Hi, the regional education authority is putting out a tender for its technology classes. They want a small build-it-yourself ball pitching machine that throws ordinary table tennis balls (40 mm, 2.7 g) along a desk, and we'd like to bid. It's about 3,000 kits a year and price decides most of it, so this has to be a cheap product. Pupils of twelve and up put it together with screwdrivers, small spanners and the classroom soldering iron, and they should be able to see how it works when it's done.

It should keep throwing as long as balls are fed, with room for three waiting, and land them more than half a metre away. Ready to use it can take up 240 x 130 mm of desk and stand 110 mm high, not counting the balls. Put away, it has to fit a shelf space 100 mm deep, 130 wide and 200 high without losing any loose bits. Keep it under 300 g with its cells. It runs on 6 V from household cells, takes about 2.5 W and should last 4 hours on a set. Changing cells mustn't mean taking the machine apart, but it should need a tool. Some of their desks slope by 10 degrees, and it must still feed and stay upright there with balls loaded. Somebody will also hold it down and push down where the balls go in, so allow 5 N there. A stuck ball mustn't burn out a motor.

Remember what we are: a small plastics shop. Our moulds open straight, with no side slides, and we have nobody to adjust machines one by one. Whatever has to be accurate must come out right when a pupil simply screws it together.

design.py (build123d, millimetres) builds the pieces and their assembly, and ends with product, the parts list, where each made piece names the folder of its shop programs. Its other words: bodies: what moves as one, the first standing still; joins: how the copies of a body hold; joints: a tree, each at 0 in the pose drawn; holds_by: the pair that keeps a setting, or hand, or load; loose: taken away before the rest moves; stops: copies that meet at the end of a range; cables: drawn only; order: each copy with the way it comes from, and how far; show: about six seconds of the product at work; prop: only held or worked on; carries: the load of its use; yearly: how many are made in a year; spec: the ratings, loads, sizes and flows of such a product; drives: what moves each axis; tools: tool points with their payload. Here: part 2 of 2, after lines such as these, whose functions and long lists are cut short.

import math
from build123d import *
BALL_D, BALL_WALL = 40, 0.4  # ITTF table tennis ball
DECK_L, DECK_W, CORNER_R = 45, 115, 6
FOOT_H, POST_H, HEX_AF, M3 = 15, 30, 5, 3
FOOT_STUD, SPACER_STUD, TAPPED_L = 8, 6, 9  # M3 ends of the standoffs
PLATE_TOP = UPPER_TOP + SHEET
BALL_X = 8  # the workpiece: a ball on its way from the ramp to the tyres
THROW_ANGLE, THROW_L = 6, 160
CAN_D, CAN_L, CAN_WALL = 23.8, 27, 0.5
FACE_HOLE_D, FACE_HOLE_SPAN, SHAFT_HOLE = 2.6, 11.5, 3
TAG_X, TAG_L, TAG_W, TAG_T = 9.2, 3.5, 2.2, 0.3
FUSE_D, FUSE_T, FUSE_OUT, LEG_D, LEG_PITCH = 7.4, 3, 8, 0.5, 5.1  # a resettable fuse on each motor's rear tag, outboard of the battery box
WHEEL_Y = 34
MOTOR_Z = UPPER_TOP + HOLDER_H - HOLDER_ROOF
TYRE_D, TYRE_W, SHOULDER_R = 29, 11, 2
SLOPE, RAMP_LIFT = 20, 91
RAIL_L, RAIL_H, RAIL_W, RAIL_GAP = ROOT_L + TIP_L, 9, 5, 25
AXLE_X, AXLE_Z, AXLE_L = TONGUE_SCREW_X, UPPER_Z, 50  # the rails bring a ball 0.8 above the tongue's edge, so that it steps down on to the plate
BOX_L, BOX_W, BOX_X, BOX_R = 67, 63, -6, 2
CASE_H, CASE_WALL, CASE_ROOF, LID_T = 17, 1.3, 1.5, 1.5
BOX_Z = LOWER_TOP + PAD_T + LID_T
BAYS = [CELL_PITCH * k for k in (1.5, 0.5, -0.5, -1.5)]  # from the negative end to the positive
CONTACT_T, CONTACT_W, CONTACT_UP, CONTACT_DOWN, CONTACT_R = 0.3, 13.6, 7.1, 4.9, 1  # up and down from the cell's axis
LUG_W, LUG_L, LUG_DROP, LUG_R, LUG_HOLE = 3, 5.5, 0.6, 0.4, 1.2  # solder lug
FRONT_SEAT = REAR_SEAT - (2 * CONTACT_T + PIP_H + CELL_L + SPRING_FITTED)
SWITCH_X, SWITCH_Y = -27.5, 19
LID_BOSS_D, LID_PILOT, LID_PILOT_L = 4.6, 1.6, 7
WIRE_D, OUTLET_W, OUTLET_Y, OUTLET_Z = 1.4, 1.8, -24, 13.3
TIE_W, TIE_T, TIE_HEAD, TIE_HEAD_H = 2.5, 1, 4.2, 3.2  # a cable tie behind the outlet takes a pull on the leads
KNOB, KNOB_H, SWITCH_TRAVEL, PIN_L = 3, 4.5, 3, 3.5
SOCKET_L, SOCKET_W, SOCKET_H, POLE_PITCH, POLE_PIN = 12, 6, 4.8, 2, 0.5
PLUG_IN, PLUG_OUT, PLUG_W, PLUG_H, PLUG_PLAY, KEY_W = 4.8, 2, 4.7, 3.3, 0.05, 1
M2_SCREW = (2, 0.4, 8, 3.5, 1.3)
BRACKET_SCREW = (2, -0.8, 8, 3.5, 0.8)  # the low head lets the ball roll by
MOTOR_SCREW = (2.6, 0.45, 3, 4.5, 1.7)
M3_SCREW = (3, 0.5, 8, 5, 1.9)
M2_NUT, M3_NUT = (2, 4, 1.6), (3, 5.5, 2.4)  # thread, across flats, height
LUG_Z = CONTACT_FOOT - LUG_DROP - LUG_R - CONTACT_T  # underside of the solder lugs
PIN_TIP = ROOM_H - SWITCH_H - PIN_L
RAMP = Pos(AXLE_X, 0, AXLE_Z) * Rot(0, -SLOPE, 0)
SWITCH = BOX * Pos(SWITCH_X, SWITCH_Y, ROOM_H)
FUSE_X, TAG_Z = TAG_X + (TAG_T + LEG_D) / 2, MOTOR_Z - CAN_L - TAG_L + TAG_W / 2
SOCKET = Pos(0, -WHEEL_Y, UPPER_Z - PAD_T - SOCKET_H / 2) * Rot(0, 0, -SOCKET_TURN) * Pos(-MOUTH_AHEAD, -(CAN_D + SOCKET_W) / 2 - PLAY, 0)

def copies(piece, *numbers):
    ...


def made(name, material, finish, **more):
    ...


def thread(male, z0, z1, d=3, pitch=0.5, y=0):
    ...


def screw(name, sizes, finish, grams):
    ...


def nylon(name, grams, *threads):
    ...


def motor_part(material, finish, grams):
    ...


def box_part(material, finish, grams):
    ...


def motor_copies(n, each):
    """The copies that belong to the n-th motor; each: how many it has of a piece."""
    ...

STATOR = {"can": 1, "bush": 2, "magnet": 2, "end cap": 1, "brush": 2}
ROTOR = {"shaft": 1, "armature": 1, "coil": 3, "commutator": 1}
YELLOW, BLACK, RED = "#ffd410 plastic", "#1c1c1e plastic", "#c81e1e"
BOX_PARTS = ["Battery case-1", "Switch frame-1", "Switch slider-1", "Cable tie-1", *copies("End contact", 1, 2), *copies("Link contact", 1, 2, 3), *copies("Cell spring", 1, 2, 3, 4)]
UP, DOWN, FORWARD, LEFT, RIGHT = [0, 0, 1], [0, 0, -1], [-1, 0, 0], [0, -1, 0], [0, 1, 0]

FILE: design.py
def put(names, way=None, travel=0):
    step = {"put": [names] if isinstance(names, str) else names}
    return {**step, "from": way, "travel": travel} if way else step


def wire(colour, points):
    return {"d": WIRE_D, "finish": f"{colour} plastic", "through": [["frame", list(at), list(way)] for at, way in points]}


# Ends of the leads, and the places that they pass
LUG_X, LUG_TOP = BOX_X + FRONT_SEAT - LUG_R - LUG_L + LUG_W / 2, BOX_Z + LUG_Z + CONTACT_T
PIN_X, PIN_Z = BOX_X + SWITCH_X, BOX_Z + PIN_TIP
FRONT_X, LEAD_Z = BOX_X - BOX_L / 2, BOX_Z + OUTLET_Z
TIE_X = FRONT_X + CASE_WALL + TIE_W
PAST_BOSS_X = PIN_X - LID_BOSS_D / 2 - WIRE_D
BEND_R = 3 * WIRE_D
RED_Y, BLACK_Y = OUTLET_Y - WIRE_D / 2, OUTLET_Y + WIRE_D / 2
FUSE_LEG, FRONT_TAG = (FUSE_X + LEG_PITCH, -WHEEL_Y - TAG_W / 2, TAG_Z), (-TAG_X, -WHEEL_Y, TAG_Z)
PLUG_WAY = list(SOCKET.x_axis.direction)
UP_THE_RAMP = list(RAMP.x_axis.direction)


def pole(x, side):
    """On the axis of the connector's outer (-1) or inner (1) pole."""
    return (SOCKET * Pos(x, side * POLE_PITCH / 2, 0)).position, PLUG_WAY


def link_over(*left, middle):
    """From the left motor to the right one, arched under the upper deck and clear of the battery case's way."""
    return [*left, (middle, RIGHT), *[((x, -y, z), (-u, v, -w)) for (x, y, z), (u, v, w) in left[::-1]]]


SWITCH_LEAD = [((LUG_X, BAYS[0], LUG_TOP), UP), ((PIN_X, SWITCH_Y + SWITCH_TRAVEL, PIN_Z + 1), UP)]
BLACK_LEAD = [
    ((PIN_X - WIRE_D / 2, SWITCH_Y, PIN_Z + WIRE_D / 2), (-0.5, -1, 0.1)),
    ((PAST_BOSS_X, 0, LEAD_Z - 1), LEFT),
    ((TIE_X + BEND_R, BLACK_Y + BEND_R, LEAD_Z), LEFT),
    ((TIE_X, BLACK_Y, LEAD_Z), FORWARD),
    ((FRONT_X, BLACK_Y, LEAD_Z), FORWARD),
    ((FRONT_X - 5, BLACK_Y - 5, LEAD_Z), (0, -1, 0.1)),
    ((-36, -38, LEAD_Z + 3), (1, -0.4, 0.4)),
    pole(-PLUG_OUT - 5, -1), pole(-PLUG_OUT, -1)]
RED_LEAD = [
    ((LUG_X, BAYS[-1], LUG_TOP), (0.5, -0.5, 1)),
    ((TIE_X + BEND_R, RED_Y, LEAD_Z - BEND_R), UP),
    ((TIE_X, RED_Y, LEAD_Z), FORWARD),
    ((FRONT_X, RED_Y, LEAD_Z), FORWARD),
    ((FRONT_X - 4.3, RED_Y - 4.3, LEAD_Z + 2), (0, -1, 0.5)),
    ((-36, -36, LEAD_Z + 6.5), (1, -0.25, 0.35)),
    pole(-PLUG_OUT - 5, 1), pole(-PLUG_OUT, 1)]
# The socket's own leads, and the links between the motors
BLACK_TAIL = [pole(SOCKET_L, -1), ((8, -50, TAG_Z + 5), (1, 0.5, -0.1)), ((14.5, -42, TAG_Z + 3), (0.2, 1, -0.3)), (FUSE_LEG, (0, 1, -0.4))]
RED_TAIL = [pole(SOCKET_L, 1), ((3, -51, TAG_Z), (0, 0.1, -1)), ((-0.5, -45.5, TAG_Z - 5.5), (-0.6, 0.8, 0.1)), (FRONT_TAG, (-0.4, 0.8, 0.6))]
BLACK_LINK = link_over((FUSE_LEG, (0, 1, 0.5)), ((12.5, -25, TAG_Z + 4.5), (-0.4, 1, 0.3)), middle=(6, 0, TAG_Z + 7))
RED_LINK = link_over((FRONT_TAG, (-1, 0.4, 0.2)), ((-17, -21, TAG_Z + 2.5), (-0.1, 1, 0.1)), middle=(-12, 0, TAG_Z + 7))

ROLL = round(math.degrees(THROW_L / (TYRE_D / 2)))


def spin(degrees):
    """Both treads run forward at the gap."""
    return {"left wheel": degrees, "right wheel": -degrees}


product = {
    "name": "Mini ball pitching machine",
    "yearly": 3000,
    "pieces": {
        **made("Lower deck", "acrylic", YELLOW),
        **made("Upper deck", "acrylic", YELLOW),
        **made("Launch plate", "acrylic", YELLOW),
        **made("Motor holder", "ABS", "#f0d018 plastic"),
        **made("Hub", "PP", "white plastic"),
        **made("Tyre", "TPE", "black rubber"),
        **made("Hood", "PC", "clear"),
        **made("Rail", "PA6-GF30", BLACK),
        **made("Ramp bracket", "PA6-GF30", BLACK),
        **made("Axle", "stainless spring steel 301", "stainless steel"),
        **made("Collar", "silicone", "#e8e6e0 plastic"),
        "Motor can": {**motor_part("steel", "zinc steel", 7),
                      "threads": [thread(False, 0, -CAN_WALL, *MOTOR_SCREW[:2], y=b * FACE_HOLE_SPAN / 2) for b in (-1, 1)]},
        "Motor bush": motor_part("sintered bronze", "bronze", 0.25),
        "Motor magnet": motor_part("ferrite", "dark grey paint", 5),
        "Motor end cap": motor_part("PA6", "#e6e2d2 plastic", 1),
        "Motor brush": motor_part("phosphor bronze", "bronze", 0.1),
        "Motor shaft": motor_part("steel", "steel", 0.9),
        "Motor armature": motor_part("electrical steel", "steel", 5),
        "Motor coil": motor_part("copper", "copper", 1),
        "Motor commutator": motor_part("copper", "copper", 0.4),
        "Battery case": box_part("PC", "clear", 16),
        "Battery lid": box_part("PC", "clear", 7.5),
        "Link contact": box_part("spring steel", "nickel", 0.8),
        "End contact": box_part("spring steel", "nickel", 0.4),
        "Cell spring": box_part("spring steel", "nickel", 0.15),
        "Switch frame": box_part("steel", "nickel", 0.8),
        "Switch slider": box_part("acetal (POM)", BLACK, 0.2),
        "Cable tie": box_part("PA6", "#f4f0dc plastic", 0.1),
        "Plug": nylon("JST PH plug, 2 poles, keyed, 2 A, crimped on the battery leads", 0.1),
        "Socket": nylon("JST PH in-line socket, 2 poles, keyed, 2 A, with leads", 0.3),
        "Fuse": {"bought": "resettable PTC fuse, radial, 60 V, holds 0.3 A, trips at 0.6 A", "material": "epoxy-coated polymer", "finish": "#d8b040 plastic", "grams": 0.3},
        "Cell": {"bought": "CELL AA", "finish": "#d6b040 paint", "grams": 23},
        "Post": nylon("nylon standoff M3x30 female-female", 0.6, thread(False, 0, TAPPED_L), thread(False, POST_H, POST_H - TAPPED_L)),
        "Foot": nylon("nylon standoff M3x15+8 male-female", 0.35, thread(False, 0, TAPPED_L), thread(True, FOOT_H, FOOT_H + FOOT_STUD)),
        "Spacer": nylon("nylon standoff M3x25+6 male-female", 0.6, thread(False, 0, TAPPED_L), thread(True, RAIL_GAP, RAIL_GAP + SPACER_STUD)),
        "Spacer nut": nylon("nylon hexagon nut M3", 0.05, thread(False, 0, M3_NUT[2])),
        "M2 screw": screw("pan head screw M2x8 JIS B1111, cross recess", M2_SCREW, "blackened steel", 0.2),
        "Bracket screw": screw("thread-forming screw for plastics 2x8, low pan head JCIS 10-70, cross recess", BRACKET_SCREW, "blackened steel", 0.18),
        "M3 screw": screw("small pan head screw M3x8, cross recess", M3_SCREW, "blackened steel", 0.6),
        "Motor screw": screw("thread-rolling pan head screw M2.6x3, cross recess", MOTOR_SCREW, "yellow zinc steel", 0.25),
        "Lid screw": {"bought": "TAPPING 2x6"},
        "M2 nut": {"bought": "ISO10511 M2"},
        "Button": {"bought": "self-adhesive rubber pad 10 x 2", "material": "rubber", "finish": "black rubber", "grams": 0.2},
        "Tape pad": {"bought": "double-sided foam tape pad 30 x 20 x 1", "material": "foam", "finish": "black rubber", "grams": 0.1},
        "Socket pad": {"bought": "double-sided acrylic foam tape pad 12 x 6 x 1", "material": "foam", "finish": "black rubber", "grams": 0.05},
        "Ball": {"bought": "table tennis ball 40 mm", "material": "ABS", "finish": "#ffc928 plastic", "grams": 2.7, "prop": True},
    },
    "bodies": {
        "frame": ["Lower deck-1"],
        "left wheel": [*motor_copies(1, ROTOR), "Hub-1", "Tyre-1"],
        "right wheel": [*motor_copies(2, ROTOR), "Hub-2", "Tyre-2"],
        "ramp": ["Rail-1", "Rail-2", "Spacer-1", "Spacer nut-1", "M3 screw-5"],
        "slider": ["Switch slider-1"],
        "ball": ["Ball-1"],
    },
    "joins": [
        *[[f"Motor shaft-{n}", f"Hub-{n}", "press"] for n in (1, 2)],
        *[[f"Hub-{n}", f"Tyre-{n}", "overmould"] for n in (1, 2)],
        *[["Axle-1", collar, "press"] for collar in copies("Collar", 1, 2)],  # the soft tube is stretched on by a quarter
        ["Button-1", "Launch plate-1", "glue"],
        ["Tape pad-1", "Lower deck-1", "glue"],
        ["Tape pad-1", "Battery lid-1", "glue"],
        *[["Socket pad-1", piece, "glue"] for piece in ("Upper deck-1", "Socket-1")],
        ["Plug-1", "Socket-1", "press"],  # its contacts grip the socket's pins
        ["Fuse-1", "Motor brush-1", "solder"],
        ["Fuse-2", "Motor brush-4", "solder"],
    ],
    "joints": [
        {"name": "left wheel", "type": "hinge", "on": "frame", "moves": "left wheel", "at": [0, -WHEEL_Y, MOTOR_Z], "axis": UP},
        {"name": "right wheel", "type": "hinge", "on": "frame", "moves": "right wheel", "at": [0, WHEEL_Y, MOTOR_Z], "axis": UP},
        {"name": "ramp", "type": "hinge", "on": "frame", "moves": "ramp", "at": [AXLE_X, 0, AXLE_Z], "axis": LEFT, "range": [0, RAMP_LIFT], "holds_by": "hand"},
        {"name": "switch", "type": "slide", "on": "frame", "moves": "slider", "at": list(SWITCH.position), "axis": RIGHT, "range": [0, SWITCH_TRAVEL], "holds_by": ["Switch slider-1", "Switch frame-1"]},
        {"name": "throw", "type": "slide", "on": "frame", "moves": "ball", "at": [BALL_X, 0, PLATE_TOP + BALL_D / 2],
         "axis": [-math.cos(math.radians(THROW_ANGLE)), 0, math.sin(math.radians(THROW_ANGLE))], "range": [0, THROW_L], "loose": True},
    ],
    "stops": [
        *[{"joint": "ramp", "at": at, "between": ["Rail-1", "Ramp bracket-1"]} for at in (0, RAMP_LIFT)],
        *[{"joint": "switch", "at": at, "between": ["Switch slider-1", "Switch frame-1"]} for at in (0, SWITCH_TRAVEL)],
    ],
    "drives": [{"joint": joint, "by": [f"Motor can-{n}", f"Motor shaft-{n}"], "rated": 0.0015, "peak": 0.006, "speed": 11200 * 6}
               for n, joint in ((1, "left wheel"), (2, "right wheel"))],
    "tools": [{"on": "Launch plate-1", "at": [0, 0, PLATE_TOP + BALL_D / 2], "payload_kg": 0.0027}],
    # One rail: 6 V from four AA cells in series, of 0.8 ohm; 0.3 A running, and for a quarter of a second 0.7 A after a throw or 1.8 A at starting.
    # No driver, brake or sensor. The box's 0.5 A slide switch, in the negative lead, is the stop and cuts both motors.
    # The box's red and black leads end in the plug. Socket, fuses and motors are soldered as one loom of 24 AWG, which stays on the upper deck.
    # Left motor: the socket's red lead to its front tag, the black one through its fuse to the rear tag. Right motor: the same by two links, poles exchanged.
    # Each motor (4.1 ohm) has its own fuse (1.1 ohm): one jammed wheel draws 1 A, or 0.8 A from part-used cells, and trips it. Under 0.6 A a winding takes 1.5 W at most.
    "cables": [wire("black", SWITCH_LEAD), *[wire("black", way) for way in (BLACK_LEAD, BLACK_TAIL, BLACK_LINK)], *[wire(RED, way) for way in (RED_LEAD, RED_TAIL, RED_LINK)]],
    "order": [
        {"group": "battery box", "steps": [
            put(BOX_PARTS),
            put(copies("Cell", 1, 2, 3, 4), DOWN, 20),
            {"put": ["Battery lid-1"], "path": [[2, 0, 0], [0, 0, -10]]},
            put("Lid screw-1", DOWN, 10)]},
        *[{"group": f"drive {n}", "steps": [
            put(f"Motor holder-{n}"),
            put(motor_copies(n, STATOR) + motor_copies(n, ROTOR), DOWN, 30),
            put(motor_copies(n, {"screw": 2}), UP, 10)]} for n in (1, 2)],
        *[{"group": f"wheel {n}", "steps": [put(f"Hub-{n}"), put(f"Tyre-{n}", UP, 15)]} for n in (1, 2)],  # joined in the tyre's mould
        {"group": "ramp", "steps": [
            put("Rail-1"), put("Spacer nut-1", LEFT, 10), put("Spacer-1", RIGHT, 10), put("Rail-2", RIGHT, 10), put("M3 screw-5", RIGHT, 12)]},
        {"group": "top", "steps": [
            put("Upper deck-1"),
            put("@drive 1", UP, 20), put("@drive 2", UP, 20),
            put(copies("M2 screw", 1, 2, 3, 4), UP, 30), put(copies("M2 nut", 1, 2, 3, 4), DOWN, 15),
            put("Launch plate-1", UP, 30),
            put(copies("M2 screw", 5, 6), UP, 30), put(copies("M2 nut", 5, 6), DOWN, 15),
            put("Ramp bracket-1", DOWN, 15), put(copies("Bracket screw", 1, 2, 3, 4, 5, 6), UP, 30),
            put("Button-1", UP, 30),
            put("@wheel 1", UP, 15), put("@wheel 2", UP, 15),  # pressed on while the shafts can be backed up from below
            put(copies("Fuse", 1, 2), DOWN, 15), put("Socket pad-1", DOWN, 15), put("Socket-1", DOWN, 15),  # the loom is soldered with the deck upside down
            put("@ramp", UP_THE_RAMP, 30), put("Axle-1", LEFT, 90), put("Collar-1", LEFT, 15), put("Collar-2", RIGHT, 15)]},
        put("Lower deck-1"),
        put(copies("Foot", 1, 2, 3, 4), DOWN, 10), put(copies("Post", 1, 2, 3, 4), UP, 10),
        put("Tape pad-1", UP, 35), put("@battery box", UP, 35),
        put("@top", UP, 20), put("Hood-1", UP, 40), put(copies("M3 screw", 1, 2, 3, 4), UP, 35),
        put("Plug-1", [-v for v in PLUG_WAY], 20),
        put("Ball-1", UP_THE_RAMP, 35),
    ],
    "show": [
        {"move": {"ramp": 50}, "seconds": 0.8},
        {"move": {"ramp": 0}, "seconds": 0.8},
        {"move": {"switch": SWITCH_TRAVEL}, "seconds": 0.4},
        {"move": spin(ROLL), "seconds": 2, "steady": True},
        {"move": {**spin(2 * ROLL), "throw": THROW_L}, "seconds": 2, "steady": True},
    ],
    "carries": [{"on": ["Rail-1", "Rail-2"], "newtons": 0.11}],  # four balls
    "spec": {"grams": 262, "size": [206, DECK_W, 101], "volts": 6, "watts": 2.5, "run_hours": 4},
}
